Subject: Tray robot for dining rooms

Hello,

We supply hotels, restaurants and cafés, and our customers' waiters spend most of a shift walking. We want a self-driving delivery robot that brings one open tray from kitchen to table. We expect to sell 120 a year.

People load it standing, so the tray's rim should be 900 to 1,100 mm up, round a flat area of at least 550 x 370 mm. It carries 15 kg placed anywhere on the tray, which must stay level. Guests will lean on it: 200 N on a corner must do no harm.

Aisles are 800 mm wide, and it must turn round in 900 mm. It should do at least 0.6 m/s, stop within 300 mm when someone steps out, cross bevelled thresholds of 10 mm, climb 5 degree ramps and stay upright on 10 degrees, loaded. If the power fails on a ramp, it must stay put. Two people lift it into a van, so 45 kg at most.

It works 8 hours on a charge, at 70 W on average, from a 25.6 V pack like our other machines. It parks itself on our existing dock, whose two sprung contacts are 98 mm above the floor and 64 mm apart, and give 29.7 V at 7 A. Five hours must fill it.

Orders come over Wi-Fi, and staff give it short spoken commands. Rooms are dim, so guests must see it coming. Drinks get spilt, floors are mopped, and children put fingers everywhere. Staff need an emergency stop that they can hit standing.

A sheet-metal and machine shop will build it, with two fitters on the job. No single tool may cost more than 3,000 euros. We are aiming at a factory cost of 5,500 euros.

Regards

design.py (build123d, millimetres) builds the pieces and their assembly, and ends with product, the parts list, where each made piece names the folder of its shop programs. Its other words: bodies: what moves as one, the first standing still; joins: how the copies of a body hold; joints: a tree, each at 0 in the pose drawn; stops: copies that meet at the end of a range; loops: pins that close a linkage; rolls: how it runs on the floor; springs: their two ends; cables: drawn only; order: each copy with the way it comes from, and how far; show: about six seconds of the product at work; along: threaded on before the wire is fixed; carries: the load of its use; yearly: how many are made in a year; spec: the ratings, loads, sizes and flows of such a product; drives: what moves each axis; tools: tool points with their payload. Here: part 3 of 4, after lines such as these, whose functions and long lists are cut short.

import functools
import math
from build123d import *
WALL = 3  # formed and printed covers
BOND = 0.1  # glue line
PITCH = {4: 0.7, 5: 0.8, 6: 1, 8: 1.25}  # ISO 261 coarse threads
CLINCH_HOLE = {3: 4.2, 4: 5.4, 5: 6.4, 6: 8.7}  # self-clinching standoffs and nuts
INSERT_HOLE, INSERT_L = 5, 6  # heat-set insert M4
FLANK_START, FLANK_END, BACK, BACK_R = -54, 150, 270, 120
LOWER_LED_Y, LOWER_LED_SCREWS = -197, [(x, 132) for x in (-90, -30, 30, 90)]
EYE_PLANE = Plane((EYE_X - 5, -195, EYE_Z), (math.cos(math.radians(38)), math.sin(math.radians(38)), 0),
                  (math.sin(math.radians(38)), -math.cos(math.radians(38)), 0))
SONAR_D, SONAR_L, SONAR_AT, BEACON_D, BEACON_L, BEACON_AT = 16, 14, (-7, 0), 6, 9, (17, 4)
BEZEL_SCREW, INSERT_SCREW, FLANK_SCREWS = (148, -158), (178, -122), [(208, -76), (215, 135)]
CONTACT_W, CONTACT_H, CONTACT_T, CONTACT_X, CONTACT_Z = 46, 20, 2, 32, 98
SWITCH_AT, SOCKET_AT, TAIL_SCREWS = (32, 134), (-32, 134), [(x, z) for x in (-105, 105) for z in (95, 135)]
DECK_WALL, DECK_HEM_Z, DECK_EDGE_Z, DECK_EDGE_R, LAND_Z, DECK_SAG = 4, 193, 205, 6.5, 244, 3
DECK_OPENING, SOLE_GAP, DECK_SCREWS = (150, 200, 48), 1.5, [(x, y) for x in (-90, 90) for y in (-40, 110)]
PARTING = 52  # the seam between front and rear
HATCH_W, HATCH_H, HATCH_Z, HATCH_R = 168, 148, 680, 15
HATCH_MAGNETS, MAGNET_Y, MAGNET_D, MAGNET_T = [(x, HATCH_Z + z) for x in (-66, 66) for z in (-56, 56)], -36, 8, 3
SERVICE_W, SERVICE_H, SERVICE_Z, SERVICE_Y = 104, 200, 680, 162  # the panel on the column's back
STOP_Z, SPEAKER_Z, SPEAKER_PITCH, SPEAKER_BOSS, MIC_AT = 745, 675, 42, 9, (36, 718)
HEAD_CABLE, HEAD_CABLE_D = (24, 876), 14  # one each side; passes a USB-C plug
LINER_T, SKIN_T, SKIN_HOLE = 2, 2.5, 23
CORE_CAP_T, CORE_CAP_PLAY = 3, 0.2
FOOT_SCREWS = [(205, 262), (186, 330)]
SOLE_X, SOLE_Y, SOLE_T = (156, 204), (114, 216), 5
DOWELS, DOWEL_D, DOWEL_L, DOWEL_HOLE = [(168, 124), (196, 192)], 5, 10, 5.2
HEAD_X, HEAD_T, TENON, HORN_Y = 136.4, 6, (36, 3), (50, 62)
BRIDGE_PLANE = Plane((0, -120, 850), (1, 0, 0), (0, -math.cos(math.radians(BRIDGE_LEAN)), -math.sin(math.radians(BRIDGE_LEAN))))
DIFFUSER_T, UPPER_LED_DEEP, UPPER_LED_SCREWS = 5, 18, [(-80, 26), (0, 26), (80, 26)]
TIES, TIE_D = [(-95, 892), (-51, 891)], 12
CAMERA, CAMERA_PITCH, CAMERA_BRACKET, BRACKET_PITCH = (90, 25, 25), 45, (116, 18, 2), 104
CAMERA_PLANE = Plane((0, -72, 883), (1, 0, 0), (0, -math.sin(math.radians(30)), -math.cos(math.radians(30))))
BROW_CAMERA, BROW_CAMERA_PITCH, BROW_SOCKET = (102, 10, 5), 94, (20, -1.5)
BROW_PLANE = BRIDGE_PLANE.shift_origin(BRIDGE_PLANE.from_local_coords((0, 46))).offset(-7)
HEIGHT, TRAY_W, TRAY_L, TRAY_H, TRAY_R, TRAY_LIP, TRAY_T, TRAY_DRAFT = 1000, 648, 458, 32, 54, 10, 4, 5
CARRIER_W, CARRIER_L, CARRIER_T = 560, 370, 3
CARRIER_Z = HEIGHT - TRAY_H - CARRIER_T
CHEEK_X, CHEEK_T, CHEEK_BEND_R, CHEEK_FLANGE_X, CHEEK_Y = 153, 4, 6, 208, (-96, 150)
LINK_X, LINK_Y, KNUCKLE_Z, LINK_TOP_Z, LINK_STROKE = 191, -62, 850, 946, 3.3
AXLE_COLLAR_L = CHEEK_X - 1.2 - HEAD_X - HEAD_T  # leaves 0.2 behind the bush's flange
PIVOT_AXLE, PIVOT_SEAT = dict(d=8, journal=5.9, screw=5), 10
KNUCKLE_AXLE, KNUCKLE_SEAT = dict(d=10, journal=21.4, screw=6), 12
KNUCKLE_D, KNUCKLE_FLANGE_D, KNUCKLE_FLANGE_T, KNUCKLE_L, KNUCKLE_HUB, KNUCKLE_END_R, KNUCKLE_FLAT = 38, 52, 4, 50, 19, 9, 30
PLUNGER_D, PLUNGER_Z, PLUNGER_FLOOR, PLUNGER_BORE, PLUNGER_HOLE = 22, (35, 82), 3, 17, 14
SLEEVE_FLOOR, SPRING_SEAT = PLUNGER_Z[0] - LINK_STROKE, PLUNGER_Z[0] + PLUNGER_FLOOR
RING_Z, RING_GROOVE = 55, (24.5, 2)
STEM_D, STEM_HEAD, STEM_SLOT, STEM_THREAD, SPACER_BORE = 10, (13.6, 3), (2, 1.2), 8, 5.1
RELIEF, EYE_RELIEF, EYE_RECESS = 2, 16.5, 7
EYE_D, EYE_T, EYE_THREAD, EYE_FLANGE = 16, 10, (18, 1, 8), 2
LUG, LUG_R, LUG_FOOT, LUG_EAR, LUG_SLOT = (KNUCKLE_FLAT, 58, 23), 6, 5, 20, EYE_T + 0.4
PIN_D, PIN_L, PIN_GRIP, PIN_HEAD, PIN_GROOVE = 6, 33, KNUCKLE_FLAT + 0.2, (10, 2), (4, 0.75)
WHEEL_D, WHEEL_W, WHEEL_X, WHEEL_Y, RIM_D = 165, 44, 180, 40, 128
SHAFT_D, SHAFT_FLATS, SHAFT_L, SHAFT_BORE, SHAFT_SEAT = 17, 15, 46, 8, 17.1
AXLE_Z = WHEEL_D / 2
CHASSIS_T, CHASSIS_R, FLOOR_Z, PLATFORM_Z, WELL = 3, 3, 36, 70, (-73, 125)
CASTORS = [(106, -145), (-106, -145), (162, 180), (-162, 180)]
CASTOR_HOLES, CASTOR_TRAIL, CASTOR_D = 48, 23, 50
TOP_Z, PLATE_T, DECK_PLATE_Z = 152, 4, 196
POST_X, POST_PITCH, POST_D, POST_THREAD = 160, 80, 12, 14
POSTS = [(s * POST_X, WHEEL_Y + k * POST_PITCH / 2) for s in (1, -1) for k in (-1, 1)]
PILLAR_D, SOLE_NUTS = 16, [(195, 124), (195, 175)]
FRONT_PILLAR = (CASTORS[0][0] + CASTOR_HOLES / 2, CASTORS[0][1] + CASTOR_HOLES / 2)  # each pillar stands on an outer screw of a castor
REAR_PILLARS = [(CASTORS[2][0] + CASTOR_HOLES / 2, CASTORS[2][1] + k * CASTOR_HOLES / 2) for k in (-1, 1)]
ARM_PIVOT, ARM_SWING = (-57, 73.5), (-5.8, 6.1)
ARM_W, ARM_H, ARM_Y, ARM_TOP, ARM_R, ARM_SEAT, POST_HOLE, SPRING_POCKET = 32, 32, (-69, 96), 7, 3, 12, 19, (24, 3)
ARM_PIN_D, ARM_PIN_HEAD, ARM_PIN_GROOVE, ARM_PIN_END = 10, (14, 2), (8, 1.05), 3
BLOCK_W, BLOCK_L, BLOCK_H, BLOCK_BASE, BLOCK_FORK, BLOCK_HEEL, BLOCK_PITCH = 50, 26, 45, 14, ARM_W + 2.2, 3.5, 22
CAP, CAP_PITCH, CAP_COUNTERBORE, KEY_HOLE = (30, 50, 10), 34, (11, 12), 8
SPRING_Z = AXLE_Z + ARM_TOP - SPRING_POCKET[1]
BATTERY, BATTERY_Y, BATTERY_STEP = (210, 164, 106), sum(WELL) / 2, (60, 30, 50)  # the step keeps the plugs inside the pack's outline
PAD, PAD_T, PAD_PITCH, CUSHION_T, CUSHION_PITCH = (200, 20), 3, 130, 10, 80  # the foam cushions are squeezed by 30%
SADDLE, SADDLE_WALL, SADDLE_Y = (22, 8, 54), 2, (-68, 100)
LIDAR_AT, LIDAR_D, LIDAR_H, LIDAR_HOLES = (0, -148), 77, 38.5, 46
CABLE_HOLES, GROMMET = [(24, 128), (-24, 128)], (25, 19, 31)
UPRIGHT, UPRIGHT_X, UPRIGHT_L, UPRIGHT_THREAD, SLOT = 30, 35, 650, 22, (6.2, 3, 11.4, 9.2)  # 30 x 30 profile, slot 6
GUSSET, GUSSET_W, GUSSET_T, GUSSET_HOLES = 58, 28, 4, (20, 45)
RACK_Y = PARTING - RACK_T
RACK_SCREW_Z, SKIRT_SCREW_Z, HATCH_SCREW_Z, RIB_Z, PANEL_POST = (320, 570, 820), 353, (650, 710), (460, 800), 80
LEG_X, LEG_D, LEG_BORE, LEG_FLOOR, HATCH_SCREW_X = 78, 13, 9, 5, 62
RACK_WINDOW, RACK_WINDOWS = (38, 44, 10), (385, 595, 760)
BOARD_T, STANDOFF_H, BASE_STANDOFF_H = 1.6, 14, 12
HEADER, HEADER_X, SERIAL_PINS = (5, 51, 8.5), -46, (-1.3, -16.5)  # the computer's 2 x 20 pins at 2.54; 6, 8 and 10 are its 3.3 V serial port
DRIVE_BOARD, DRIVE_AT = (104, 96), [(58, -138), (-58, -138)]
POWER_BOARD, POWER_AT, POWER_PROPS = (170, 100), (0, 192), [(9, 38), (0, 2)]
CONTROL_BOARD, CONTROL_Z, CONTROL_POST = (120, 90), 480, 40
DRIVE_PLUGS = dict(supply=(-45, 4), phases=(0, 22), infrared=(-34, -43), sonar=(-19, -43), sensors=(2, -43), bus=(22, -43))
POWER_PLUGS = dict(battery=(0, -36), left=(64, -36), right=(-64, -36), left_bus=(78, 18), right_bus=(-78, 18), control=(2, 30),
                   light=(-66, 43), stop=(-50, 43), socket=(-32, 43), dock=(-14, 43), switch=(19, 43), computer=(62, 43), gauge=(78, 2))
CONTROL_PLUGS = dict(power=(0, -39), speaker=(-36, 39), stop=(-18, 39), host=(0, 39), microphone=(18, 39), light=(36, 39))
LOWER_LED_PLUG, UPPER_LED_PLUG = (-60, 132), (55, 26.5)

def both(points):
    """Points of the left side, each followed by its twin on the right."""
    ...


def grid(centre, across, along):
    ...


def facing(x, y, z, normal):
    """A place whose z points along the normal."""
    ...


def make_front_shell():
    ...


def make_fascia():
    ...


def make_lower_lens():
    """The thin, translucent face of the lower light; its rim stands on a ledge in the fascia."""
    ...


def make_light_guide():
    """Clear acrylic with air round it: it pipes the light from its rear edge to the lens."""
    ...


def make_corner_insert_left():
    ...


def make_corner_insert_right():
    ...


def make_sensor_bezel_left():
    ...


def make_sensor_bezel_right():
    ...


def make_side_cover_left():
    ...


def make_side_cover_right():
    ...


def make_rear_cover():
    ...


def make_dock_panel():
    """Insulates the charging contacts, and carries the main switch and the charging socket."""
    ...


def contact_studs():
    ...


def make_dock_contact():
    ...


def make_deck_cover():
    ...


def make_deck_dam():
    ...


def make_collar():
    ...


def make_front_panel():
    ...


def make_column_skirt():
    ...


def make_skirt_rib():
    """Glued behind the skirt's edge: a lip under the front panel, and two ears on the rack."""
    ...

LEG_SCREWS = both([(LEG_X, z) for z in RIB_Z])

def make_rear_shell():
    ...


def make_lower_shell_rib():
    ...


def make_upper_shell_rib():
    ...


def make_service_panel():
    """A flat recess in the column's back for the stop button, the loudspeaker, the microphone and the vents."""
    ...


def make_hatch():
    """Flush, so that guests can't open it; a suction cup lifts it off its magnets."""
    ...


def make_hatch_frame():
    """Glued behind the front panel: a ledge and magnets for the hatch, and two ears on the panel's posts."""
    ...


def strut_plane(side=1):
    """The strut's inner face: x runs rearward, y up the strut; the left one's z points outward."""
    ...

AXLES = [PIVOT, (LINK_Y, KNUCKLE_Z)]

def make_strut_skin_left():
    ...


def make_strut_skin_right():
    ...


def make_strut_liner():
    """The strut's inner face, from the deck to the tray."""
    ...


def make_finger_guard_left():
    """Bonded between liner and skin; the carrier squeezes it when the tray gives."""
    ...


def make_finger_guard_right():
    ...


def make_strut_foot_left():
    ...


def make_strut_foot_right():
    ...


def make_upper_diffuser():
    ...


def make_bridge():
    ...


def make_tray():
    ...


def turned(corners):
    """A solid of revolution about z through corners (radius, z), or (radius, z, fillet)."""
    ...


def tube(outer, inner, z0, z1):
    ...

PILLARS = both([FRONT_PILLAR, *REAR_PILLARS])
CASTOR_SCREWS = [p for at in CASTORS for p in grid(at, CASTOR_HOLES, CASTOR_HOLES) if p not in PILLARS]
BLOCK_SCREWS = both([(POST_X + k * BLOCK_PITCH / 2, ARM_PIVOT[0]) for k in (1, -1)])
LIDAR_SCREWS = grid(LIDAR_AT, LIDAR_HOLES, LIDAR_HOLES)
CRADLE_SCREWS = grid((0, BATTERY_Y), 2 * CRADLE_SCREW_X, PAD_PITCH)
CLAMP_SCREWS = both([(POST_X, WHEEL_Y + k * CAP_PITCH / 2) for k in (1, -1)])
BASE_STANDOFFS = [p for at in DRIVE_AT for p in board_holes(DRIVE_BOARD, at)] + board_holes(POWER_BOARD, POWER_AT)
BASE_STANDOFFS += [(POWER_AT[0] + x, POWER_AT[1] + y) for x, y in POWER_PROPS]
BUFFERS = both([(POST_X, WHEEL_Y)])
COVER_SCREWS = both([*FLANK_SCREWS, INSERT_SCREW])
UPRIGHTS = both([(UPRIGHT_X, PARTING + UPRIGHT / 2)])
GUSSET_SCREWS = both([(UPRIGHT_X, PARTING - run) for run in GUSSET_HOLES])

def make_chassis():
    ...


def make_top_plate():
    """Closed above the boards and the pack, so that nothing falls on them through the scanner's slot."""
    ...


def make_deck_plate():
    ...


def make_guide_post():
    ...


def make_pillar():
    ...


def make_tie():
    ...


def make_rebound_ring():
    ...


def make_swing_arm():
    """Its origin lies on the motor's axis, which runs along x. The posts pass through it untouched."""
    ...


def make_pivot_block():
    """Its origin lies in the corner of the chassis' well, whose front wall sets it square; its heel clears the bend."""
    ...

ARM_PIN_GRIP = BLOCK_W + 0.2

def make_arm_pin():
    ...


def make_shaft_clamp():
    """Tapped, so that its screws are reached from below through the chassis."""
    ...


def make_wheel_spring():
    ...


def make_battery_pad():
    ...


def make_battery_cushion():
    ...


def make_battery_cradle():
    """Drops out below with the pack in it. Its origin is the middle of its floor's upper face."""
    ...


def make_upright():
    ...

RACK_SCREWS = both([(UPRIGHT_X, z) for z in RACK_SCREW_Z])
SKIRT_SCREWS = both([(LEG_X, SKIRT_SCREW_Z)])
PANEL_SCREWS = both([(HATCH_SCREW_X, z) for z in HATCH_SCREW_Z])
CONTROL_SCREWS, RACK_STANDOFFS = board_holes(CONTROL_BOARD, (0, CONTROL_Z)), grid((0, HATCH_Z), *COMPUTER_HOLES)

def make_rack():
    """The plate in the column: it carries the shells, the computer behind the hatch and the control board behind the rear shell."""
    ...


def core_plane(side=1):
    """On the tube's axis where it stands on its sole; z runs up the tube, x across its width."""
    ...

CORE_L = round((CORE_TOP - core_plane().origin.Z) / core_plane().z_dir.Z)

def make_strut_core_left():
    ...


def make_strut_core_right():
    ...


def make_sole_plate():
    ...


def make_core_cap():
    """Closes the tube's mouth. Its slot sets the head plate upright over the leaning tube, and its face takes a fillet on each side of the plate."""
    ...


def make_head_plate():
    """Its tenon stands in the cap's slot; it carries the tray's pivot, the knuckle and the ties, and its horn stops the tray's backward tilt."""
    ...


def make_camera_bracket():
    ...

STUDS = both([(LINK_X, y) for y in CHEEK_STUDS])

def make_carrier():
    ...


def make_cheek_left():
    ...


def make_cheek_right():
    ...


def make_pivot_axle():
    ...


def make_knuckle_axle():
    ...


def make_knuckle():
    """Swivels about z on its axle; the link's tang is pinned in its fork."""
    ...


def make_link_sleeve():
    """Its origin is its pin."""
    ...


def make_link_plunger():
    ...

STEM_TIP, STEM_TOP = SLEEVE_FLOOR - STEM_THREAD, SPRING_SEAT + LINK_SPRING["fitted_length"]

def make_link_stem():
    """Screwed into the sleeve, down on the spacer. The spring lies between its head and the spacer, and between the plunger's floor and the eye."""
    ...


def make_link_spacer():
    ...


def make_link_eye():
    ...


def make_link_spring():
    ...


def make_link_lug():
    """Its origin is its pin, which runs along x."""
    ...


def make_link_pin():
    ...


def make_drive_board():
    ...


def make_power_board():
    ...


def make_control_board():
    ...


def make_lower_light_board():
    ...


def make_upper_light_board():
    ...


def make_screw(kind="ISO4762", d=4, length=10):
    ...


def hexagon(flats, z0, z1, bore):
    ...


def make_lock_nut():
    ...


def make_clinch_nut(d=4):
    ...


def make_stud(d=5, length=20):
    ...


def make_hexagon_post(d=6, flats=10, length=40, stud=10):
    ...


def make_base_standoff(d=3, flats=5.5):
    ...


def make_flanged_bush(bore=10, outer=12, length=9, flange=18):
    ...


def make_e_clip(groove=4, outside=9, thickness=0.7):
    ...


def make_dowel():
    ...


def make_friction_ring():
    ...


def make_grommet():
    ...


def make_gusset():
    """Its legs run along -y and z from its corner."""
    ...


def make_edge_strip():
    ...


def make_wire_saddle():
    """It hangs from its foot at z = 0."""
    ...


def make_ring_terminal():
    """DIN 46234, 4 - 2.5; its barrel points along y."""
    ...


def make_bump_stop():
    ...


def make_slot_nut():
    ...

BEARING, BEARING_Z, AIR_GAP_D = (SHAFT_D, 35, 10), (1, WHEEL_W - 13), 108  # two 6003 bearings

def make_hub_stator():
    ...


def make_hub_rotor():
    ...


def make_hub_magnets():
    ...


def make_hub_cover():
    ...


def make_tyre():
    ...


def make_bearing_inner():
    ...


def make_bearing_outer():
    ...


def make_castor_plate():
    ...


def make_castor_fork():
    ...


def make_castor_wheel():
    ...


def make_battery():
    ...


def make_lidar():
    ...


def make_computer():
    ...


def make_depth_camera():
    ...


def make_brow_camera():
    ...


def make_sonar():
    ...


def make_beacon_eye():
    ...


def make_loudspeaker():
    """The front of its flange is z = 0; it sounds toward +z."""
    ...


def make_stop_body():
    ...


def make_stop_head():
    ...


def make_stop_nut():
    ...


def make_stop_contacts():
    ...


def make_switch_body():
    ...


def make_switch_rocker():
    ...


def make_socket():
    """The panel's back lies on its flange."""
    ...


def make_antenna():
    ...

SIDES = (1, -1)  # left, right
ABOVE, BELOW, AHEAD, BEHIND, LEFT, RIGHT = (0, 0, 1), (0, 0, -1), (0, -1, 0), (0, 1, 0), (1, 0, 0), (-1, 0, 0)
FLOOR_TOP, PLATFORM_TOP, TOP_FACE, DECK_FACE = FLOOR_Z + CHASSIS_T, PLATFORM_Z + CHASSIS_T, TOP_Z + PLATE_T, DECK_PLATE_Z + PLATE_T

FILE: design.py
BATTERY_Z, BASE_BOARD_Z, RACK_BOARD_Y, CONTROL_Y = FLOOR_Z + PAD_T, PLATFORM_TOP + BASE_STANDOFF_H, PARTING - STANDOFF_H, PARTING + CONTROL_POST
PADS, CUSHIONS = ([(0, BATTERY_Y + k * pitch / 2) for k in SIDES] for pitch in (PAD_PITCH, CUSHION_PITCH))
GUSSET_NUTS = both([(UPRIGHT_X, DECK_FACE + run) for run in GUSSET_HOLES])
ALLEY_X = 120  # the cables run between the battery and the swing arms
TERMINAL_Y = BACK - 2 - 3.2  # on the first nut of each contact's inner stud
SLOT_POSTS = POSTS + both(REAR_PILLARS)
WHEELS = [facing(s * WHEEL_X, WHEEL_Y, AXLE_Z, (s, 0, 0)) for s in SIDES]
ARM_PINS = [facing(s * (POST_X + BLOCK_W / 2), *ARM_PIVOT, (-s, 0, 0)) for s in SIDES]
CASTOR_PLACES = [Location((x, y, PLATFORM_Z), (0, 0, -90)) for x, y in CASTORS]
LINKS = [Location((s * LINK_X, LINK_Y, KNUCKLE_Z), (0, 0, 90)) for s in SIDES]
LINK_PINS = [facing(s * LINK_X, LINK_Y - KNUCKLE_FLAT / 2, KNUCKLE_Z, BEHIND) for s in SIDES]
LINK_PINS += [facing(s * (LINK_X + LUG[0] / 2), LINK_Y, LINK_TOP_Z, (-s, 0, 0)) for s in SIDES]
STOP_PLACE, SWITCH_PLACE = facing(0, SERVICE_Y, STOP_Z, BEHIND), facing(SWITCH_AT[0], BACK, SWITCH_AT[1], BEHIND)
SOCKET_PLACE, SPEAKER_PLACE = facing(SOCKET_AT[0], BACK - 2, SOCKET_AT[1], BEHIND), facing(0, SERVICE_Y - WALL - SPEAKER_BOSS, SPEAKER_Z, BEHIND)
DRIVE_PLACES, POWER_PLACE = [Pos(*at, BASE_BOARD_Z) for at in DRIVE_AT], Pos(*POWER_AT, BASE_BOARD_Z)
CONTROL_PLACE, COMPUTER_PLACE = facing(0, CONTROL_Y, CONTROL_Z, BEHIND) * Rot(0, 0, 180), facing(0, RACK_BOARD_Y, HATCH_Z, AHEAD)
LOWER_LED_PLACE, UPPER_LED_PLACE = facing(0, LOWER_LED_Y + BOARD_T, 0, AHEAD), BRIDGE_PLANE.offset(-UPPER_LED_DEEP).location


def eye_place(side, at, out):
    point, way = EYE_PLANE.from_local_coords((*at, out)), EYE_PLANE.z_dir
    return Plane((side * point.X, point.Y, point.Z), (0, 0, 1), (side * way.X, way.Y, 0)).location


def level(points, z, way=ABOVE):
    return [facing(x, y, z, way) for x, y in points]


def upright(points, y, way):
    return [facing(x, y, z, way) for x, z in points]


def sideways(points, x, way=1):
    return [facing(s * x, y, z, (s * way, 0, 0)) for s in SIDES for y, z in points]


def copies(places, shape):
    return [place * shape for place in places]


if __name__ == "__main__":
    button, cap = functools.partial(make_screw, "ISO7380"), functools.partial(make_screw, "ISO4762")
    tapping, contact_nut = make_screw("TAPPING", 2.9, 9.5), hexagon(7, 0, 3.2, 4)
    nut_m4, nut_m6, standoff = make_clinch_nut(4), make_clinch_nut(6), tube(CLINCH_HOLE[3], 3, 0, STANDOFF_H)
    pivot_bush, knuckle_bush = make_flanged_bush(PIVOT_AXLE["d"], PIVOT_SEAT, 5.5, 15), make_flanged_bush(KNUCKLE_AXLE["d"], KNUCKLE_SEAT, 9, 18)
    magnet = turned([(0, 0), (MAGNET_D / 2, 0), (MAGNET_D / 2, MAGNET_T), (0, MAGNET_T)])
    insert, sole, plate = tube(INSERT_HOLE, 4, -INSERT_L, 0), make_sole_plate(), make_head_plate()
    axle_ends = [HEAD_X + HEAD_T + AXLE_COLLAR_L + axle["journal"] for axle in (PIVOT_AXLE, KNUCKLE_AXLE)]
    assembly = Compound(children=[
        Location() * make_chassis(),  # Chassis-1
        *copies(level(CASTOR_SCREWS, PLATFORM_TOP), nut_m6),  # Castor nut
        *copies(level(CRADLE_SCREWS, FLOOR_TOP), nut_m6),  # Cradle nut
        *copies(upright(TAIL_SCREWS, BACK - WALL - CHASSIS_T, AHEAD), nut_m4),  # Tail nut
        *copies(CASTOR_PLACES, make_castor_plate()),  # Castor plate
        *copies(CASTOR_PLACES, make_castor_fork()),  # Castor fork
        *copies(CASTOR_PLACES, make_castor_wheel()),  # Castor wheel
        *copies(level(CASTOR_SCREWS, PLATFORM_Z - 2, BELOW), button(6, 10)),  # Castor screw
        *copies(level(PILLARS, PLATFORM_Z - 2, BELOW), button(6, 16)),  # Pillar screw
        *copies(level(POSTS, FLOOR_TOP), make_guide_post()),  # Guide post
        *copies(level(PILLARS, PLATFORM_TOP), make_pillar()),  # Pillar
        *copies(level(both([(POST_X, WELL[0])]), FLOOR_TOP), make_pivot_block()),  # Pivot block
        *copies(level(POSTS + BLOCK_SCREWS, FLOOR_Z, BELOW), button(6, 14)),  # Chassis screw
        *copies(level(POSTS[1::2], FLOOR_TOP), make_rebound_ring()),  # Rebound ring
        *copies(level(BUFFERS, AXLE_Z), make_swing_arm()),  # Swing arm
        *copies(sideways([ARM_PIVOT], POST_X + ARM_W / 2) + sideways([ARM_PIVOT], POST_X - ARM_W / 2, -1), make_flanged_bush(ARM_PIN_D, ARM_SEAT)),  # Arm bush
        *copies(ARM_PINS, make_arm_pin()),  # Arm pin
        *copies([pin * Pos(0, 0, ARM_PIN_GRIP + 0.02) for pin in ARM_PINS], make_e_clip(ARM_PIN_GROOVE[0], 16, 1)),  # Arm clip
        *copies(WHEELS, make_hub_stator()),  # Hub stator
        *copies(WHEELS, make_hub_rotor()),  # Hub rotor
        *copies(WHEELS, make_hub_magnets()),  # Hub magnets
        *copies(WHEELS, make_hub_cover()),  # Hub cover
        *copies(WHEELS, make_tyre()),  # Tyre

        *copies([w * Pos(0, 0, z) for w in WHEELS for z in BEARING_Z], make_bearing_inner()),  # Hub bearing inner
        *copies([w * Pos(0, 0, z) for w in WHEELS for z in BEARING_Z], make_bearing_outer()),  # Hub bearing outer
        *copies(level(BUFFERS, AXLE_Z + SHAFT_FLATS / 2), make_shaft_clamp()),  # Shaft clamp
        *copies(level(sorted(CLAMP_SCREWS, reverse=True), AXLE_Z + ARM_TOP - ARM_H + CAP_COUNTERBORE[1], BELOW), cap(6, 30)),  # Clamp screw
        *copies(level(POSTS, SPRING_Z), make_wheel_spring()),  # Wheel spring
        Pos(0, BATTERY_Y, FLOOR_Z) * make_battery_cradle(),  # Battery cradle-1
        *copies(level(PADS, FLOOR_Z), make_battery_pad()),  # Battery pad
        Pos(0, BATTERY_Y, BATTERY_Z) * make_battery(),  # Battery-1
        *copies(level(CUSHIONS, TOP_Z, BELOW), make_battery_cushion()),  # Battery cushion
        *copies(level(CRADLE_SCREWS, FLOOR_Z - CHASSIS_T, BELOW), button(6, 12)),  # Cradle screw
        *copies(level(both([(ALLEY_X, y) for y in SADDLE_Y]), TOP_Z), make_wire_saddle()),  # Wire saddle
        *copies(DRIVE_PLACES, make_drive_board()),  # Drive board
        POWER_PLACE * make_power_board(),  # Power board-1
        *copies(level(BASE_STANDOFFS, PLATFORM_TOP), make_base_standoff()),  # Base standoff
        *copies(level(BASE_STANDOFFS, BASE_BOARD_Z + BOARD_T), cap(3, 6)),  # Base board screw
        *copies(level(BASE_STANDOFFS, PLATFORM_Z, BELOW), cap(3, 8)),  # Base standoff screw
        Pos(0, 0, TOP_Z) * make_top_plate(),  # Top plate-1
        *copies(level(BUFFERS, TOP_Z), make_bump_stop()),  # Bump stop
        *copies(level(BUFFERS, TOP_FACE), button(8, 12)),  # Bump stop screw
        Pos(*LIDAR_AT, TOP_FACE) * make_lidar(),  # Lidar-1
        *copies(level(LIDAR_SCREWS, TOP_Z, BELOW), cap(3, 8)),  # Lidar screw
        *copies(level(CABLE_HOLES, TOP_Z) + level(CABLE_HOLES, DECK_PLATE_Z), make_grommet()),  # Grommet
        *copies(level(both([FRONT_PILLAR]), TOP_FACE), button(6, 14)),  # Top plate screw
        *copies(level(SLOT_POSTS, TOP_FACE), make_hexagon_post()),  # Slot post
        Location() * make_side_cover_left(),  # Side cover left-1
        Location() * make_side_cover_right(),  # Side cover right-1
        Location() * make_front_shell(),  # Front shell-1
        Location() * make_fascia(),  # Fascia-1
        Location() * make_light_guide(),  # Light guide-1
        Location() * make_lower_lens(),  # Lower lens-1
        LOWER_LED_PLACE * make_lower_light_board(),  # Lower light board-1
        *copies(upright(LOWER_LED_SCREWS, LOWER_LED_Y + BOARD_T, BEHIND), tapping),  # Lower light screw
        Location() * make_corner_insert_left(),  # Corner insert left-1
        Location() * make_corner_insert_right(),  # Corner insert right-1
        Location() * make_sensor_bezel_left(),  # Sensor bezel left-1
        Location() * make_sensor_bezel_right(),  # Sensor bezel right-1
        *copies([eye_place(s, SONAR_AT, 6) for s in SIDES], make_sonar()),  # Sonar
        *copies([eye_place(s, BEACON_AT, 3) for s in SIDES], make_beacon_eye()),  # Infrared sensor
        *copies(level(COVER_SCREWS, TOP_FACE, BELOW) + level(both([BEZEL_SCREW]), PLATFORM_TOP, BELOW), insert),  # Cover insert
        *copies(level(COVER_SCREWS, TOP_Z, BELOW) + level(both([BEZEL_SCREW]), PLATFORM_Z, BELOW), cap(4, 10)),  # Cover screw
        Location() * make_rear_cover(),  # Rear cover-1
        Location() * make_dock_panel(),  # Dock panel-1
        *copies(upright(both([(CONTACT_X, CONTACT_Z)]), BACK, BEHIND), make_dock_contact()),  # Dock contact
        *copies(upright(contact_studs(), BACK + CONTACT_T, AHEAD), make_stud(4, 12)),  # Contact stud
        *copies(upright(contact_studs(), BACK - 2, AHEAD), contact_nut),  # Contact nut
        *copies(upright(contact_studs()[:2], TERMINAL_Y, AHEAD), make_ring_terminal()),  # Ring terminal
        *copies(upright(contact_studs()[:2], TERMINAL_Y - 0.8, AHEAD), contact_nut),  # Terminal nut
        SWITCH_PLACE * make_switch_body(),  # Main switch body-1
        SWITCH_PLACE * make_switch_rocker(),  # Main switch rocker-1
        SOCKET_PLACE * make_socket(),  # Charging socket-1
        SOCKET_PLACE * hexagon(18, 2, 4, 16),  # Charging socket nut-1
        *copies(upright(TAIL_SCREWS, BACK, BEHIND), button(4, 10)),  # Tail screw
        Pos(0, 0, DECK_PLATE_Z) * make_deck_plate(),  # Deck plate-1
        *copies(level(both(SOLE_NUTS), DECK_PLATE_Z, BELOW), nut_m6),  # Sole nut
        *copies(level(both(DOWELS), DECK_PLATE_Z), make_dowel()),  # Sole dowel
        *copies(level(UPRIGHTS, DECK_FACE), make_upright()),  # Upright
        *copies(level(UPRIGHTS, DECK_PLATE_Z, BELOW), cap(8, 20)),  # Upright screw
        *copies(level(both([(UPRIGHT_X, PARTING)]), DECK_FACE), make_gusset()),  # Gusset
        *copies(level(GUSSET_SCREWS, DECK_PLATE_Z, BELOW), make_clinch_nut(5)),  # Gusset nut
        *copies(level(GUSSET_SCREWS, DECK_FACE + GUSSET_T) + upright(GUSSET_NUTS, PARTING - GUSSET_T, AHEAD), button(5, 12)),  # Gusset screw
        *copies(level(POSTS, DECK_FACE), button(6, 14)),  # Deck plate screw
        *copies(level(DECK_SCREWS, DECK_FACE), make_hexagon_post(4, 7, LAND_Z - DECK_WALL - DECK_FACE, 8)),  # Deck post
        Location() * make_deck_cover(),  # Deck cover-1
        *copies(level(DECK_SCREWS, LAND_Z), button(4, 12)),  # Deck screw
        Pos(0, 0, LAND_Z) * make_deck_dam(),  # Deck dam-1
        Location() * make_collar(),  # Collar-1
        facing(0, PARTING, 0, AHEAD) * make_rack(),  # Rack-1
        *copies([place * Rot(0, 0, 90) for place in upright(RACK_SCREWS + GUSSET_NUTS, PARTING + SLOT[1], AHEAD)], make_slot_nut()),  # Slot nut
        *copies(upright(RACK_SCREWS, RACK_Y, AHEAD), button(5, 10)),  # Rack screw
        *copies(upright(SKIRT_SCREWS + PANEL_SCREWS, PARTING, BEHIND) + upright(LEG_SCREWS, RACK_Y, AHEAD), nut_m4),  # Rack nut
        *copies(upright(CONTROL_SCREWS, RACK_Y, AHEAD), make_clinch_nut(3)),  # Control nut
        *copies(upright(CONTROL_SCREWS, PARTING, BEHIND), make_hexagon_post(3, 5.5, CONTROL_POST, 6)),  # Control post
        *copies(upright([(0, z) for z in RACK_WINDOWS[1:]], RACK_Y, AHEAD), make_edge_strip()),  # Edge strip
        *copies(upright(RACK_STANDOFFS, PARTING, AHEAD), standoff),  # Rack standoff
        CONTROL_PLACE * make_control_board(),  # Control board-1
        COMPUTER_PLACE * make_computer(),  # Computer-1
        *copies(upright(RACK_STANDOFFS, RACK_BOARD_Y - BOARD_T, AHEAD), cap(3, 8)),  # Computer screw
        *copies(upright(CONTROL_SCREWS, CONTROL_Y + BOARD_T, BEHIND), cap(3, 6)),  # Control board screw
        Location() * make_rear_shell(),  # Rear shell-1
        Location() * make_lower_shell_rib(),  # Lower shell rib-1
        Location() * make_upper_shell_rib(),  # Upper shell rib-1
        Location() * make_service_panel(),  # Service panel-1
        *copies(upright(LEG_SCREWS, PARTING + LEG_FLOOR, BEHIND), cap(4, 12)),  # Rear shell screw
        STOP_PLACE * make_stop_body(),  # Stop button body-1
        STOP_PLACE * make_stop_head(),  # Stop button head-1
        STOP_PLACE * Pos(0, 0, 2 - WALL) * make_stop_nut(),  # Stop button nut-1
        STOP_PLACE * make_stop_contacts(),  # Stop button contacts-1
        SPEAKER_PLACE * make_loudspeaker(),  # Loudspeaker-1
        *copies([SPEAKER_PLACE * facing(x, y, -1.5, BELOW) for x, y in grid((0, 0), SPEAKER_PITCH, SPEAKER_PITCH)], tapping),  # Loudspeaker screw
        facing(MIC_AT[0], SERVICE_Y - WALL, MIC_AT[1], AHEAD) * turned([(0, 0), (4.85, 0), (4.85, 6.7), (0, 6.7)]),  # Microphone-1
        facing(-MIC_AT[0], SERVICE_Y - WALL, STOP_Z, AHEAD) * make_antenna(),  # Antenna-1
        Location() * make_column_skirt(),  # Column skirt-1
        Location() * make_skirt_rib(),  # Skirt rib-1
        *copies(upright(PANEL_SCREWS, RACK_Y, AHEAD), make_hexagon_post(4, 7, PANEL_POST, 8)),  # Panel post
        Location() * make_front_panel(),  # Front panel-1
        Location() * make_hatch_frame(),  # Hatch frame-1
        *copies(upright(SKIRT_SCREWS, RACK_Y - 4, AHEAD), cap(4, 10)),  # Skirt screw
        *copies(upright(PANEL_SCREWS, MAGNET_Y, AHEAD), cap(4, 12)),  # Front panel screw
        Location() * make_hatch(),  # Hatch-1
        *copies(upright(HATCH_MAGNETS, MAGNET_Y, BEHIND) + upright(HATCH_MAGNETS, MAGNET_Y, AHEAD), magnet),  # Magnet
        core_plane(1).location * make_strut_core_left(),  # Strut core left-1
        core_plane(-1).location * make_strut_core_right(),  # Strut core right-1
        *copies([Pos(0, 0, DECK_FACE), Location((0, 0, DECK_FACE + SOLE_T), (0, 180, 0))], sole),  # Sole plate
        *copies([core_plane(1).location * Pos(0, 0, CORE_L), core_plane(-1).location * Location((0, 0, CORE_L + CORE_CAP_T), (180, 0, 0))], make_core_cap()),  # Core cap
        *copies([facing(x, 0, 0, LEFT) for x in (HEAD_X, -HEAD_X - HEAD_T)], plate),  # Head plate
        *copies([strut_plane(1).location, strut_plane(-1).offset(-LINER_T).location], make_strut_liner()),  # Strut liner
        strut_plane(1).offset(LINER_T + BOND).location * make_finger_guard_left(),  # Finger guard left-1
        strut_plane(-1).offset(-LINER_T - BOND).location * make_finger_guard_right(),  # Finger guard right-1
        *copies(level(both(REAR_PILLARS), DECK_FACE + SOLE_T), cap(6, 20)),  # Sole post screw
        *copies(level(both(SOLE_NUTS), DECK_FACE + SOLE_T), cap(6, 14)),  # Sole nut screw
        Location() * make_bridge(),  # Bridge-1
        *copies([facing(-HEAD_X, y, z, LEFT) for y, z in TIES], make_tie()),  # Tie
        *copies(sideways(TIES, HEAD_X + HEAD_T), button(5, 16)),  # Tie screw
        UPPER_LED_PLACE * make_upper_light_board(),  # Upper light board-1
        *copies([UPPER_LED_PLACE * Pos(x, y, BOARD_T) for x, y in UPPER_LED_SCREWS], make_screw("TAPPING", 2.2, 6.5)),  # Upper light screw
        BRIDGE_PLANE.offset(0.5 - DIFFUSER_T).location * make_upper_diffuser(),  # Upper diffuser-1
        CAMERA_PLANE.location * make_depth_camera(),  # Depth camera-1
        CAMERA_PLANE.offset(-CAMERA_BRACKET[2]).location * make_camera_bracket(),  # Camera bracket-1
        *copies([CAMERA_PLANE.location * facing(s * CAMERA_PITCH / 2, 0, -CAMERA_BRACKET[2], BELOW) for s in SIDES], cap(3, 6)),  # Camera screw
        *copies([CAMERA_PLANE.location * Pos(s * BRACKET_PITCH / 2, 0) for s in SIDES], tapping),  # Bracket screw
        BROW_PLANE.location * make_brow_camera(),  # Brow camera-1
        *copies([BROW_PLANE * Pos(s * BROW_CAMERA_PITCH / 2, 0, BROW_CAMERA[2]) for s in SIDES], make_screw("TAPPING", 2.2, 9.5)),  # Brow camera screw
        strut_plane(1).location * make_strut_skin_left(),  # Strut skin left-1
        strut_plane(-1).location * make_strut_skin_right(),  # Strut skin right-1
        Location() * make_strut_foot_left(),  # Strut foot left-1
        Location() * make_strut_foot_right(),  # Strut foot right-1
        *copies([strut_plane(s) * facing(*at, 0, (0, 0, -s)) for at in FOOT_SCREWS for s in SIDES], tapping),  # Foot screw
        *copies(sideways(AXLES[:1], HEAD_X + HEAD_T), make_pivot_axle()),  # Pivot axle
        *copies(sideways(AXLES[1:], HEAD_X + HEAD_T), make_knuckle_axle()),  # Knuckle axle
        Location() * make_cheek_left(),  # Cheek left-1
        Location() * make_cheek_right(),  # Cheek right-1
        *copies(sideways(AXLES[:1], CHEEK_X, -1), pivot_bush),  # Pivot bush
        *copies(sideways(AXLES[1:], CHEEK_X), make_knuckle()),  # Knuckle
        *copies(sideways(AXLES[1:], CHEEK_X, -1) + sideways(AXLES[1:], CHEEK_X + KNUCKLE_HUB), knuckle_bush),  # Knuckle bush
        *copies(sideways(AXLES[:1], axle_ends[0]), tube(10, 5.3, 0, 1)),  # Pivot washer
        *copies(sideways(AXLES[1:], axle_ends[1]), tube(12, 6.4, 0, 1.6)),  # Knuckle washer
        *copies(sideways(AXLES[:1], axle_ends[0] + 1), cap(5, 25)),  # Pivot screw
        *copies(sideways(AXLES[1:], axle_ends[1] + 1.6), button(6, 40)),  # Knuckle screw
        *copies(LINKS, make_link_sleeve()),  # Link sleeve
        *copies([link * Pos(0, 0, RING_Z) for link in LINKS], make_friction_ring()),  # Friction ring
        *copies(LINKS, make_link_spacer()),  # Link spacer
        *copies([link * Pos(0, 0, SPRING_SEAT) for link in LINKS], make_link_spring()),  # Link spring
        *copies(LINKS, make_link_plunger()),  # Link plunger
        *copies(LINKS, make_link_stem()),  # Link stem
        *copies([link * Rot(0, 0, -90) for link in LINKS], make_link_eye()),  # Link eye
        *copies(level(both([(LINK_X, LINK_Y)]), LINK_TOP_Z), make_link_lug()),  # Link lug
        *copies(LINK_PINS, make_link_pin()),  # Link pin
        *copies([pin * Pos(0, 0, PIN_GRIP + 0.02) for pin in LINK_PINS], make_e_clip()),  # Pin clip
        Pos(0, 0, CARRIER_Z) * make_carrier(),  # Carrier-1
        *copies(level(STUDS[:4], CARRIER_Z + CARRIER_T, BELOW), make_stud(5, 20)),  # Lug stud
        *copies(level(STUDS[4:], CARRIER_Z + CARRIER_T, BELOW), make_stud(5, 15)),  # Cheek stud
        *copies(level(STUDS[:4], CARRIER_Z - CHEEK_T - LUG_FOOT, BELOW) + level(STUDS[4:], CARRIER_Z - CHEEK_T, BELOW), make_lock_nut()),  # Carrier nut
        Pos(0, 0, HEIGHT) * make_tray(),  # Tray-1
    ])

# ---------------------------------------------------------------- the harness

RED_WIRE, BLACK_WIRE, SHEATH, SCREENED = "red plastic", "black plastic", "black rubber", "grey plastic"
GROMMET_Y = CABLE_HOLES[0][1]
PACK_SOCKET = (BATTERY_Y + BATTERY[1] / 2 - BATTERY_STEP[1] / 2, BATTERY_Z + BATTERY[2] - BATTERY_STEP[2])


def lead(d, finish, *corners, moving=("frame", 0)):
    """A cable round its corners, with bends of 3.6 diameters; its first few corners may ride on a moving body."""
    corners, (body, count) = [Vector(c) for c in corners], moving
    ways = [(b - a).normalized() for a, b in zip(corners, corners[1:])]
    points = [(0, corners[0], ways[0])]
    for k, (corner, before, after) in enumerate(zip(corners[1:], ways, ways[1:]), 1):
        half, radius = math.radians(before.get_angle(after)) / 2, 3.6 * d
        crown = corner + (after - before).normalized() * radius * (1 / math.cos(half) - 1)
        points += [(k, corner - before * radius * math.tan(half), before), *[(k, crown, (before + after).normalized())] * (half > 0.4),
                   (k, corner + after * radius * math.tan(half), after)]
    points.append((len(corners), corners[-1], ways[-1]))
    return {"d": d, "finish": finish, "through": [[body if k < count else "frame", [round(v, 2) for v in at], [round(v, 3) for v in way]] for k, at, way in points]}


def plugged(board, at, rise, mouth=8.7, pin=(0, 0)):
    """A point that stands rise off a board over one of its sockets, then the socket's mouth."""
    return [(board * Pos(at[0] + pin[0], at[1] + pin[1], z)).position for z in (rise, mouth)]


def out_of(*socket, **more):
    return plugged(*socket, **more)[::-1]


def side_cables(side, hand, drive):
    x, sprung = side * ALLEY_X, (f"{hand} suspension", 2)
    shaft = lambda reach, z: (side * (WHEEL_X - SHAFT_L - reach), WHEEL_Y, AXLE_Z + z)
    eye = lambda at, out: eye_place(side, at, out).position
    return [
        *(lead(3.6, finish, *out_of(POWER_PLACE, POWER_PLUGS[hand], rise, 11.7, pin), (x, 125, BASE_BOARD_Z + rise), (x, -82, BASE_BOARD_Z + rise),
               *plugged(drive, DRIVE_PLUGS["supply"], rise, 11.7, pin))
          for finish, rise, pin in ((RED_WIRE, 44, (0, 3.6)), (BLACK_WIRE, 49, (0, -3.6)))),
        lead(3.5, SCREENED, *out_of(POWER_PLACE, POWER_PLUGS[f"{hand}_bus"], 54), (x - side * 5, 135, 139), (x - side * 5, -82, 139),
             *plugged(drive, DRIVE_PLUGS["bus"], 54)),
        lead(5, SHEATH, shaft(0, -1.4), shaft(19, -1.4), (x - side * 5, -30, 78), (x - side * 5, -76, 122), *plugged(drive, DRIVE_PLUGS["phases"], 37, 17.6),
             moving=sprung),
        lead(2.8, SCREENED, shaft(0, 2.5), shaft(12, 2.5), (x + side * 2, -30, 80), (x + side * 4, -72, 112), *plugged(drive, DRIVE_PLUGS["sensors"], 28),
             moving=sprung),
        lead(2.5, SCREENED, *(eye((SONAR_AT[0], 4), 6 - SONAR_L - run) for run in (0, 14)), (side * 112, -170, 105), *plugged(drive, DRIVE_PLUGS["sonar"], 20)),
        lead(2, SCREENED, *(eye(BEACON_AT, 3 - BEACON_L - run) for run in (0, 12)), (side * 116, -188, 117), *plugged(drive, DRIVE_PLUGS["infrared"], 32, 7.3)),
    ]


def pole_cables(side, finish):
    """The single wires of the battery, the dock, the charging socket and the main switch. The battery's loop lets the pack down through the floor."""
    pack, loop, tab = PACK_SOCKET[0] + side * 3.6, 124 - side * 3, (SWITCH_AT[0], BACK - 22, SWITCH_AT[1] - side * 3.5)
    stud, pin = (side * (CONTACT_X - CONTACT_W / 4), TERMINAL_Y - 2, CONTACT_Z + 12), (SOCKET_AT[0] + side * 3.8, BACK - 14, SOCKET_AT[1])
    return [
        lead(4.8, finish, (0, pack, PACK_SOCKET[1]), (0, pack, loop), (0, 132, loop), (-52, 132, loop), (-52, 178, loop),
             *plugged(POWER_PLACE, POWER_PLUGS["battery"], loop - BASE_BOARD_Z, 11.7, (0, -side * 3.6))),
        lead(2.6, finish, stud, (*stud[:2], 120), *plugged(POWER_PLACE, POWER_PLUGS["dock"], 35, 12.7, (2 * side, 0))),
        lead(2.6, finish, pin, *plugged(POWER_PLACE, POWER_PLUGS["socket"], pin[2] - BASE_BOARD_Z, 12.7, (2 * side, 0))),
        lead(2.2, RED_WIRE, tab, (tab[0], tab[1] - 14 + 2 * side, tab[2]), *plugged(POWER_PLACE, POWER_PLUGS["switch"], 22, 15.7, (2.5 * side, 0))),
    ]


def up_the_column(x, low, high=LAND_Z - 20):
    """Through the grommets of the top plate and the deck plate."""
    return [(x, GROMMET_Y, low), (x, GROMMET_Y, high)]


def to_computer(socket, tier=0):
    """The two USB sockets in the middle have two tiers each."""
    return [(COMPUTER_PLACE * Pos(18 * socket - 27, y, BOARD_T + 7.5 + 4 * tier)).position for y in (-47, -39)]


def on_plane(plane, *points):
    return [plane.from_local_coords(point) for point in points]


def from_control(plug, rise=25, mouth=8.7):
    return out_of(CONTROL_PLACE, CONTROL_PLUGS[plug], rise, mouth)


LOWER_WAY, UPPER_WAY, HEAD_WAY, STOP_BACK = RACK_WINDOWS[1] - 12, RACK_WINDOWS[1] + 9, RACK_WINDOWS[2], SERVICE_Y - 47
CABLES = [
    *pole_cables(-1, RED_WIRE),
    *pole_cables(1, BLACK_WIRE),
    *side_cables(1, "left", DRIVE_PLACES[0]),
    *side_cables(-1, "right", DRIVE_PLACES[1]),
    # The pack's gauge, and the lower light
    lead(3, SCREENED, (16, *PACK_SOCKET), (16, PACK_SOCKET[0], 119), (16, 120, 119), (102, 120, 119), (102, 194, 119),
         *plugged(POWER_PLACE, POWER_PLUGS["gauge"], 34)),
    lead(3, SHEATH, *out_of(POWER_PLACE, POWER_PLUGS["light"], 60, 7.3), (-124, 150, 145), (-124, -78, 145), *plugged(LOWER_LED_PLACE, LOWER_LED_PLUG, -35, -5.7)),
    # Supplies of the control board and the computer
    lead(5, SHEATH, *out_of(POWER_PLACE, POWER_PLUGS["control"], 45), *up_the_column(20.5, 130), (0, GROMMET_Y, 380),
         *plugged(CONTROL_PLACE, CONTROL_PLUGS["power"], GROMMET_Y - CONTROL_Y)),
    lead(4, SHEATH, *out_of(POWER_PLACE, POWER_PLUGS["computer"], 49, 11.7), *up_the_column(27.5, 134), (12, 76, 320), (14, 76, UPPER_WAY), (14, 26, UPPER_WAY),
         *to_computer(3)),
    # Lidar, floor camera, brow camera, antenna, and the link between computer and control board
    lead(3.5, SCREENED, (-12, LIDAR_AT[1] + LIDAR_D / 2, 161), (-12, 70, 161), *up_the_column(-20.5, 161), (-12, 76, 320), (-14, 76, UPPER_WAY),
         (-14, 26, UPPER_WAY), *to_computer(1)),
    lead(3.5, SCREENED, *on_plane(CAMERA_PLANE, (-CAMERA[0] / 2, 0, 12), (-76, 0, 12)), (-76, -52.5, HEAD_CABLE[1]), (-HEAD_CABLE[0], -52.5, HEAD_CABLE[1]),
         (-HEAD_CABLE[0], 12, HEAD_CABLE[1]), (-3, 12, HEAD_WAY + 6), (-3, 68, HEAD_WAY + 6), (1, 68, UPPER_WAY), (1, 22, UPPER_WAY), *to_computer(2, 1)),
    lead(3, SCREENED, *on_plane(BROW_PLANE, (*BROW_SOCKET, 0), (*BROW_SOCKET, -15.5), (66, BROW_SOCKET[1], -15.5), (66, -26, -15.5)), (66, -55, 875),
         (22, -55, HEAD_CABLE[1] + 2), (22, 12, HEAD_CABLE[1] + 2), (4, 12, HEAD_WAY + 6), (4, 68, HEAD_WAY + 6), (7, 68, UPPER_WAY), (7, 32, UPPER_WAY),
         *to_computer(2, -1)),
    lead(1.4, SCREENED, (-30, SERVICE_Y - WALL - 1.2, 770), (-30, 120, 770), (-10, 92, 770), (-10, 26, 770), (-10, 26, HATCH_Z + 31)),
    lead(3, SCREENED, *from_control("host"), (-6, 117, LOWER_WAY), (-6, 3, LOWER_WAY),
         *plugged(COMPUTER_PLACE, (HEADER_X, 0), 35, BOARD_T + HEADER[2], SERIAL_PINS)),
    # Stop button: the contactors' coils, and the controller's input
    lead(3.5, SHEATH, *out_of(POWER_PLACE, POWER_PLUGS["stop"], 49), *up_the_column(-27.5, 134, 290), (2, 82, 400), (2, 82, 560),
         (-5, 101, 660), (-5, 101, STOP_Z), (-5, STOP_BACK, STOP_Z)),
    lead(3, SHEATH, *from_control("stop"), (5, 101, 660), (5, 101, STOP_Z), (5, STOP_BACK, STOP_Z)),
    # Loudspeaker, microphone and upper light
    lead(2.5, SHEATH, *from_control("speaker", 33, 12.7), (10, 125, 630), (10, 125, SPEAKER_Z - 17.4)),
    lead(2, SCREENED, *from_control("microphone", 43, 7.3), (MIC_AT[0], 135, 620), (MIC_AT[0], 135, MIC_AT[1]), (MIC_AT[0], SERVICE_Y - WALL - 6.7, MIC_AT[1])),
    lead(2.5, SHEATH, *from_control("light", mouth=7.3), (-20, 92, 640), (12, 90, 720), (12, 90, HEAD_WAY - 6), (12, 28, HEAD_WAY - 6), (26.5, 28, HEAD_CABLE[1]),
         (26.5, -58.5, HEAD_CABLE[1]), (UPPER_LED_PLUG[0], -58.5, 870), (UPPER_LED_PLUG[0], -80, 870), *plugged(UPPER_LED_PLACE, UPPER_LED_PLUG, -11, -5.7)),
]


# ---------------------------------------------------------------- the product


def named(piece, *numbers):
    return [f"{piece}-{n}" for n in numbers]


def all_of(piece, count):
    return named(piece, *range(1, count + 1))

def made(material, finish, *names, **more):
    return {name: {"folder": name.lower().replace(" ", "_"), "material": material, "finish": finish, **more} for name in names}


def standard(size, *names, **more):
    return {name: {"bought": size, **more} for name in names}


def unit(sold_as, name, material, finish, grams, *threads):
    return {name: {"bought": sold_as, "material": material, "finish": finish, "grams": grams, **({"threads": list(threads)} if threads else {})}}


def thread(male, d, pitch, z0, z1, at=(0, 0)):
    return {"male": male, "d": d, "pitch": pitch, "from": [*at, z0], "to": [*at, z1]}


def joined(how, some, *others):
    """Each of some is joined to the next of others, in turn."""
    some = [some] if isinstance(some, str) else some
    return [[copy, others[k % len(others)], how] for k, copy in enumerate(some)]


def put(some, way=None, travel=40, **more):
    return {"put": [some] if isinstance(some, str) else some, **({"from": list(way), "travel": travel} if way else {}), **more}


def group(name, steps, way=None, travel=40, **more):
    return [{"group": name, "steps": steps}, put("@" + name, way, travel, **more)]


def back(way):
    return tuple(-v for v in way)


BLACK, SATIN, OPAL = "#202022 paint", "#19191b paint", "#fff4de plastic"
ANODISED, HARD_ANODISED = "#262628 anodised aluminium", "#262628 hard anodised aluminium"
HUB_MOTOR = "6.5 inch brushless hub motor 24 V 160 W, 8 N m, with Hall sensors and 1400-line encoder"
CASTOR = "swivel castor, top plate 60 x 60, 50 x 20 rubber, 40 kg"
STOP_BUTTON = "emergency stop button 22 mm, 40 mm head, twist release, 2 NC"
MAIN_SWITCH = "round rocker switch, hole 20, on-off, 10 A 250 V"
SOCKET = "GX aviation connector, 16 mm panel socket, 2 pins, 125 V, 7 A"
BUSH_STUFF = ("filled pa6 with solid lubricant", "dark grey plastic")
HANDS = (("left", 1, LEFT), ("right", 2, RIGHT))
CARRIER_STUDS = all_of("Lug stud", 4) + all_of("Cheek stud", 4)
GAZE, SHINE = tuple(CAMERA_PLANE.z_dir), tuple(BRIDGE_PLANE.z_dir)  # the ways that the depth camera and the upper light face


def hub_motor(n):
    bearings = named("Hub bearing inner", 2 * n - 1, 2 * n) + named("Hub bearing outer", 2 * n - 1, 2 * n)
    return [f"{part}-{n}" for part in ("Hub stator", "Hub rotor", "Hub magnets", "Hub cover", "Tyre")] + bearings


def wheel_steps(hand, n, out):
    return [
        *group(f"{hand} drive", [
            put(f"Swing arm-{n}"), put(f"Arm bush-{n}", out, 15), put(f"Arm bush-{n + 2}", back(out), 15),
            put(hub_motor(n), ABOVE), put(f"Shaft clamp-{n}", ABOVE), put(named("Clamp screw", 2 * n - 1, 2 * n), BELOW, 55),
        ], ABOVE, 170),
        put(f"Arm pin-{n}", out, 60), put(f"Arm clip-{n}", AHEAD, 20),
    ]


def board_steps(board, numbers, way):
    """A board on its standoffs slides in under the top plate, over the castors' nuts, and is screwed from below."""
    steps = [put(board), put(named("Base standoff", *numbers), BELOW, 10), put(named("Base board screw", *numbers), ABOVE, 15)]
    return [*group(board.lower(), steps, path=[[0, 0, 6], [130 * v for v in way]]), put(named("Base standoff screw", *numbers), BELOW, 15)]


def gusset_steps(hand, n, out):
    """The nuts hang on the gusset's screws, and slide down the upright's slot with it."""
    return group(f"{hand} gusset", [put(f"Gusset-{n}"), put(named("Gusset screw", n + 4, n + 6), AHEAD, 15), put(named("Slot nut", n + 6, n + 8), BEHIND, 15)],
                 ABOVE, UPRIGHT_L)


def side_cover_steps(hand, n, out):
    return [*group(f"{hand} side cover", [put(f"Side cover {hand}-1"), put(named("Cover insert", n, n + 2), BELOW, 10)], out, 80),
            put(named("Cover screw", n, n + 2), BELOW, 20)]


def bezel_steps(hand, n, out):
    way = tuple(eye_place(out[0], (0, 0), 0).z_axis.direction)
    sensors = put([f"Sonar-{n}", f"Infrared sensor-{n}"], way, 25)
    return group(f"{hand} bezel", [put(f"Sensor bezel {hand}-1"), put(f"Cover insert-{n + 6}", BELOW, 10), sensors], BEHIND, 60)


def corner_steps(hand, n, out):
    return group(f"{hand} corner", [put(f"Corner insert {hand}-1"), put(f"Cover insert-{n + 4}", BELOW, 10)], ABOVE, 90)


def contact_steps(n):
    return group(f"contact {n}", [put(f"Dock contact-{n}"), put(named("Contact stud", n, n + 2), BEHIND, 15)], BEHIND, 15)


def strut_steps(hand, n, out):
    core = tuple(core_plane(out[0]).z_dir)
    weldment = group(f"{hand} core", [put(f"Strut core {hand}-1"), put(f"Sole plate-{n}", BELOW), put(f"Core cap-{n}", core), put(f"Head plate-{n}", core)])
    swing = {"turn": {"at": [out[0] * SOLE_X[1], 0, DECK_FACE], "axis": [0, out[0], 0], "angle": 1}} if hand == "right" else {}
    return [*group(f"{hand} strut", [*weldment, put(f"Strut liner-{n}", back(out)), put(f"Finger guard {hand}-1", ABOVE)], ABOVE, 800, **swing),
            put(named("Sole post screw", n, n + 2) + named("Sole nut screw", n, n + 2), ABOVE, 30)]


def link_steps(hand, n, out):
    return [
        put(f"Strut skin {hand}-1", out), put([f"Pivot axle-{n}", f"Knuckle axle-{n}"], out),
        *group(f"{hand} cheek", [put(f"Cheek {hand}-1"), put(f"Pivot bush-{n}", back(out), 10)], out),
        *group(f"{hand} knuckle", [put(f"Knuckle-{n}"), put(f"Knuckle bush-{n}", back(out), 15), put(f"Knuckle bush-{n + 2}", out, 45)], out),
        put([f"Pivot washer-{n}", f"Knuckle washer-{n}"], out), put([f"Pivot screw-{n}", f"Knuckle screw-{n}"], out, 70),
        *group(f"{hand} link", [
            put(f"Link sleeve-{n}"), put(f"Friction ring-{n}", ABOVE, 10), put(f"Link plunger-{n}", ABOVE), put(f"Link spacer-{n}", ABOVE, 60),
            put(f"Link spring-{n}", ABOVE, 50), put(f"Link stem-{n}", ABOVE, 70), put(f"Link eye-{n}", ABOVE), put(f"Link lug-{n}", ABOVE),
            put(f"Link pin-{n + 2}", out), put(f"Pin clip-{n + 2}", AHEAD, 12),
        ], out, 60),
        put(f"Link pin-{n}", AHEAD), put(f"Pin clip-{n}", RIGHT, 12),
    ]


def foot_steps(hand, n, out):
    inward = tuple(strut_plane(out[0]).z_dir * -out[0])
    return [put(f"Strut foot {hand}-1", out, 90), put(named("Foot screw", n, n + 2), inward, 12)]


def each_side(steps):
    return [step for hand in HANDS for step in steps(*hand)]


def hinge(name, on, at, axis, **more):
    return {"name": name, "type": "hinge", "on": on, "moves": name, "at": list(at), "axis": list(axis), **more}


def slide(name, on, at, axis, span, **more):
    return {"name": name, "type": "slide", "on": on, "moves": name, "at": list(at), "axis": list(axis), "range": list(span), **more}


def spring(copy, low, high, x, y, z, length, **more):
    return {"copy": copy, "from": [low, [x, y, z]], "to": [high, [x, y, z + length]], **more}


def side_bodies(hand, n, out):
    return {
        f"{hand} suspension": [f"Swing arm-{n}", f"Shaft clamp-{n}", f"Hub stator-{n}", *named("Arm bush", n, n + 2),
                               *named("Clamp screw", 2 * n - 1, 2 * n), *named("Hub bearing inner", 2 * n - 1, 2 * n)],
        f"{hand} wheel": [f"Hub rotor-{n}", f"Hub magnets-{n}", f"Hub cover-{n}", f"Tyre-{n}", *named("Hub bearing outer", 2 * n - 1, 2 * n)],
        f"{hand} knuckle": [f"Knuckle-{n}", *named("Knuckle bush", n, n + 2), f"Link sleeve-{n}", f"Link stem-{n}", f"Link spacer-{n}", f"Friction ring-{n}",
                            f"Link pin-{n}", f"Pin clip-{n}"],
        f"{hand} plunger": [f"Link plunger-{n}", f"Link eye-{n}"],
    }


def side_joints(hand, n, out):
    s = out[0]
    return [
        # The lower half of this travel is droop, used only where the floor dips
        hinge(f"{hand} suspension", "frame", (s * POST_X, *ARM_PIVOT), LEFT, range=list(ARM_SWING)),
        hinge(f"{hand} wheel", f"{hand} suspension", (s * (WHEEL_X + WHEEL_W / 2), WHEEL_Y, AXLE_Z), LEFT),
        hinge(f"{hand} knuckle", "frame", (s * (CHEEK_X + KNUCKLE_HUB / 2), LINK_Y, KNUCKLE_Z), LEFT),
        slide(f"{hand} plunger", f"{hand} knuckle", (s * LINK_X, LINK_Y, KNUCKLE_Z + RING_Z), ABOVE, (-LINK_STROKE, LINK_STROKE)),
    ]


def castor_joints(n, x, y):
    return [hinge(f"castor swivel {n}", "frame", (x, y, PLATFORM_Z), ABOVE),
            hinge(f"castor wheel {n}", f"castor swivel {n}", (x, y + CASTOR_TRAIL, CASTOR_D / 2), LEFT)]


product = {
    "name": "Tray-carrying delivery robot",
    "yearly": 120,
    "pieces": {
        **made("ABS", BLACK, "Front shell", "Rear cover", "Deck cover", "Front panel", "Column skirt", "Rear shell", "Strut skin left", "Strut skin right",
               "Strut liner"),
        **made("ABS", "#242426 plastic", "Tray"),
        **made("PA12", BLACK, "Fascia", "Corner insert left", "Corner insert right", "Side cover left", "Side cover right", "Collar", "Hatch", "Service panel",
               "Strut foot left", "Strut foot right"),
        **made("PA12", SATIN, "Sensor bezel left", "Sensor bezel right", "Bridge"),
        **made("PA12", "black plastic", "Dock panel", "Lower shell rib", "Upper shell rib", "Skirt rib", "Hatch frame"),
        **made("PA12", OPAL, "Lower lens"),
        **made("acrylic", OPAL, "Upper diffuser"),
        **made("acrylic", "clear", "Light guide"),
        **made("mild steel S235", SATIN, "Chassis", "Battery cradle", "Sole plate", "Core cap", "Strut core left", "Strut core right"),
        **made("mild steel S235", SATIN, "Head plate",
               threads=[thread(False, axle["screw"], PITCH[axle["screw"]], 0, HEAD_T, at) for axle, at in zip((PIVOT_AXLE, KNUCKLE_AXLE), AXLES)]),
        **made("aluminium 5052-H32", ANODISED, "Top plate", "Deck plate", "Carrier", "Camera bracket"),
        **made("aluminium 5052-H32", BLACK, "Cheek left", "Cheek right"),
        **made("aluminium 5052-H32", "aluminium", "Rack"),
        **made("aluminium 6063-T6", "aluminium", "Upright"),
        **made("aluminium 6061-T6", "aluminium", "Swing arm", "Pivot block", "Shaft clamp", "Pillar", "Tie"),
        **made("aluminium 6061-T6", ANODISED, "Knuckle", "Link lug"),
        **made("aluminium 6061-T6", HARD_ANODISED, "Link sleeve", threads=[thread(False, 5, 0.8, SLEEVE_FLOOR, SLEEVE_FLOOR - STEM_THREAD - 2)]),
        **made("aluminium 6061-T6", HARD_ANODISED, "Link eye", threads=[thread(True, *EYE_THREAD[:2], PLUNGER_Z[1] - EYE_THREAD[2], PLUNGER_Z[1] - RELIEF)]),
        **made("free-cutting steel 11SMnPb30", "blackened steel", "Link plunger",
               threads=[thread(False, *EYE_THREAD[:2], PLUNGER_Z[1], PLUNGER_Z[1] - EYE_THREAD[2] - 2)]),
        **made("free-cutting steel 11SMnPb30", "blackened steel", "Link stem", threads=[thread(True, 5, 0.8, STEM_TIP, SLEEVE_FLOOR + RELIEF)]),
        **made("free-cutting steel 11SMnPb30", "blackened steel", "Link pin", "Link spacer"),
        **made("stainless steel 303", "stainless steel", "Guide post", "Arm pin"),
        **made("alloy steel 42CrMo4", "blackened steel", "Pivot axle", "Knuckle axle"),  # from quenched and tempered bar
        **made("spring steel", "spring steel", "Wheel spring", "Link spring"),
        **made("rubber EPDM", "black rubber", "Rebound ring", "Battery pad", "Deck dam"),
        **made("foam", "black rubber", "Battery cushion", "Finger guard left", "Finger guard right"),
        **made("copper", "nickel", "Dock contact"),
        **made("FR4", "green", "Drive board", "Power board", "Control board"),
        **made("FR4", "white", "Lower light board", "Upper light board"),
        **standard("CLINCH M6", "Castor nut", "Cradle nut", "Sole nut"),
        **standard("CLINCH M5", "Gusset nut"),
        **standard("CLINCH M4", "Tail nut", "Rack nut"),
        **standard("CLINCH M3", "Control nut"),
        **standard(f"STANDOFF M3x{STANDOFF_H}", "Rack standoff"),
        **standard("STUD M5x20", "Lug stud"),
        **standard("STUD M5x15", "Cheek stud"),
        **standard("STUD M4x12", "Contact stud"),
        **standard(f"INSERT M4x{INSERT_L}", "Cover insert"),
        **standard("ISO7380 M6x10", "Castor screw"),
        **standard("ISO7380 M6x12", "Cradle screw", finish="blackened steel"),
        **standard("ISO7380 M6x40", "Knuckle screw", finish="blackened steel"),
        **standard("ISO7380 M6x14", "Chassis screw", "Top plate screw", "Deck plate screw", finish="blackened steel"),
        **standard("ISO7380 M6x16", "Pillar screw"),
        **standard("ISO7380 M8x12", "Bump stop screw", finish="blackened steel"),
        **standard("ISO7380 M4x10", "Tail screw", finish="blackened steel"),
        **standard("ISO7380 M4x12", "Deck screw"),
        **standard("ISO7380 M5x10", "Rack screw"),
        **standard("ISO7380 M5x12", "Gusset screw"),
        **standard("ISO7380 M5x16", "Tie screw"),
        **standard("ISO4762 M3x8", "Base standoff screw", "Computer screw", "Lidar screw"),
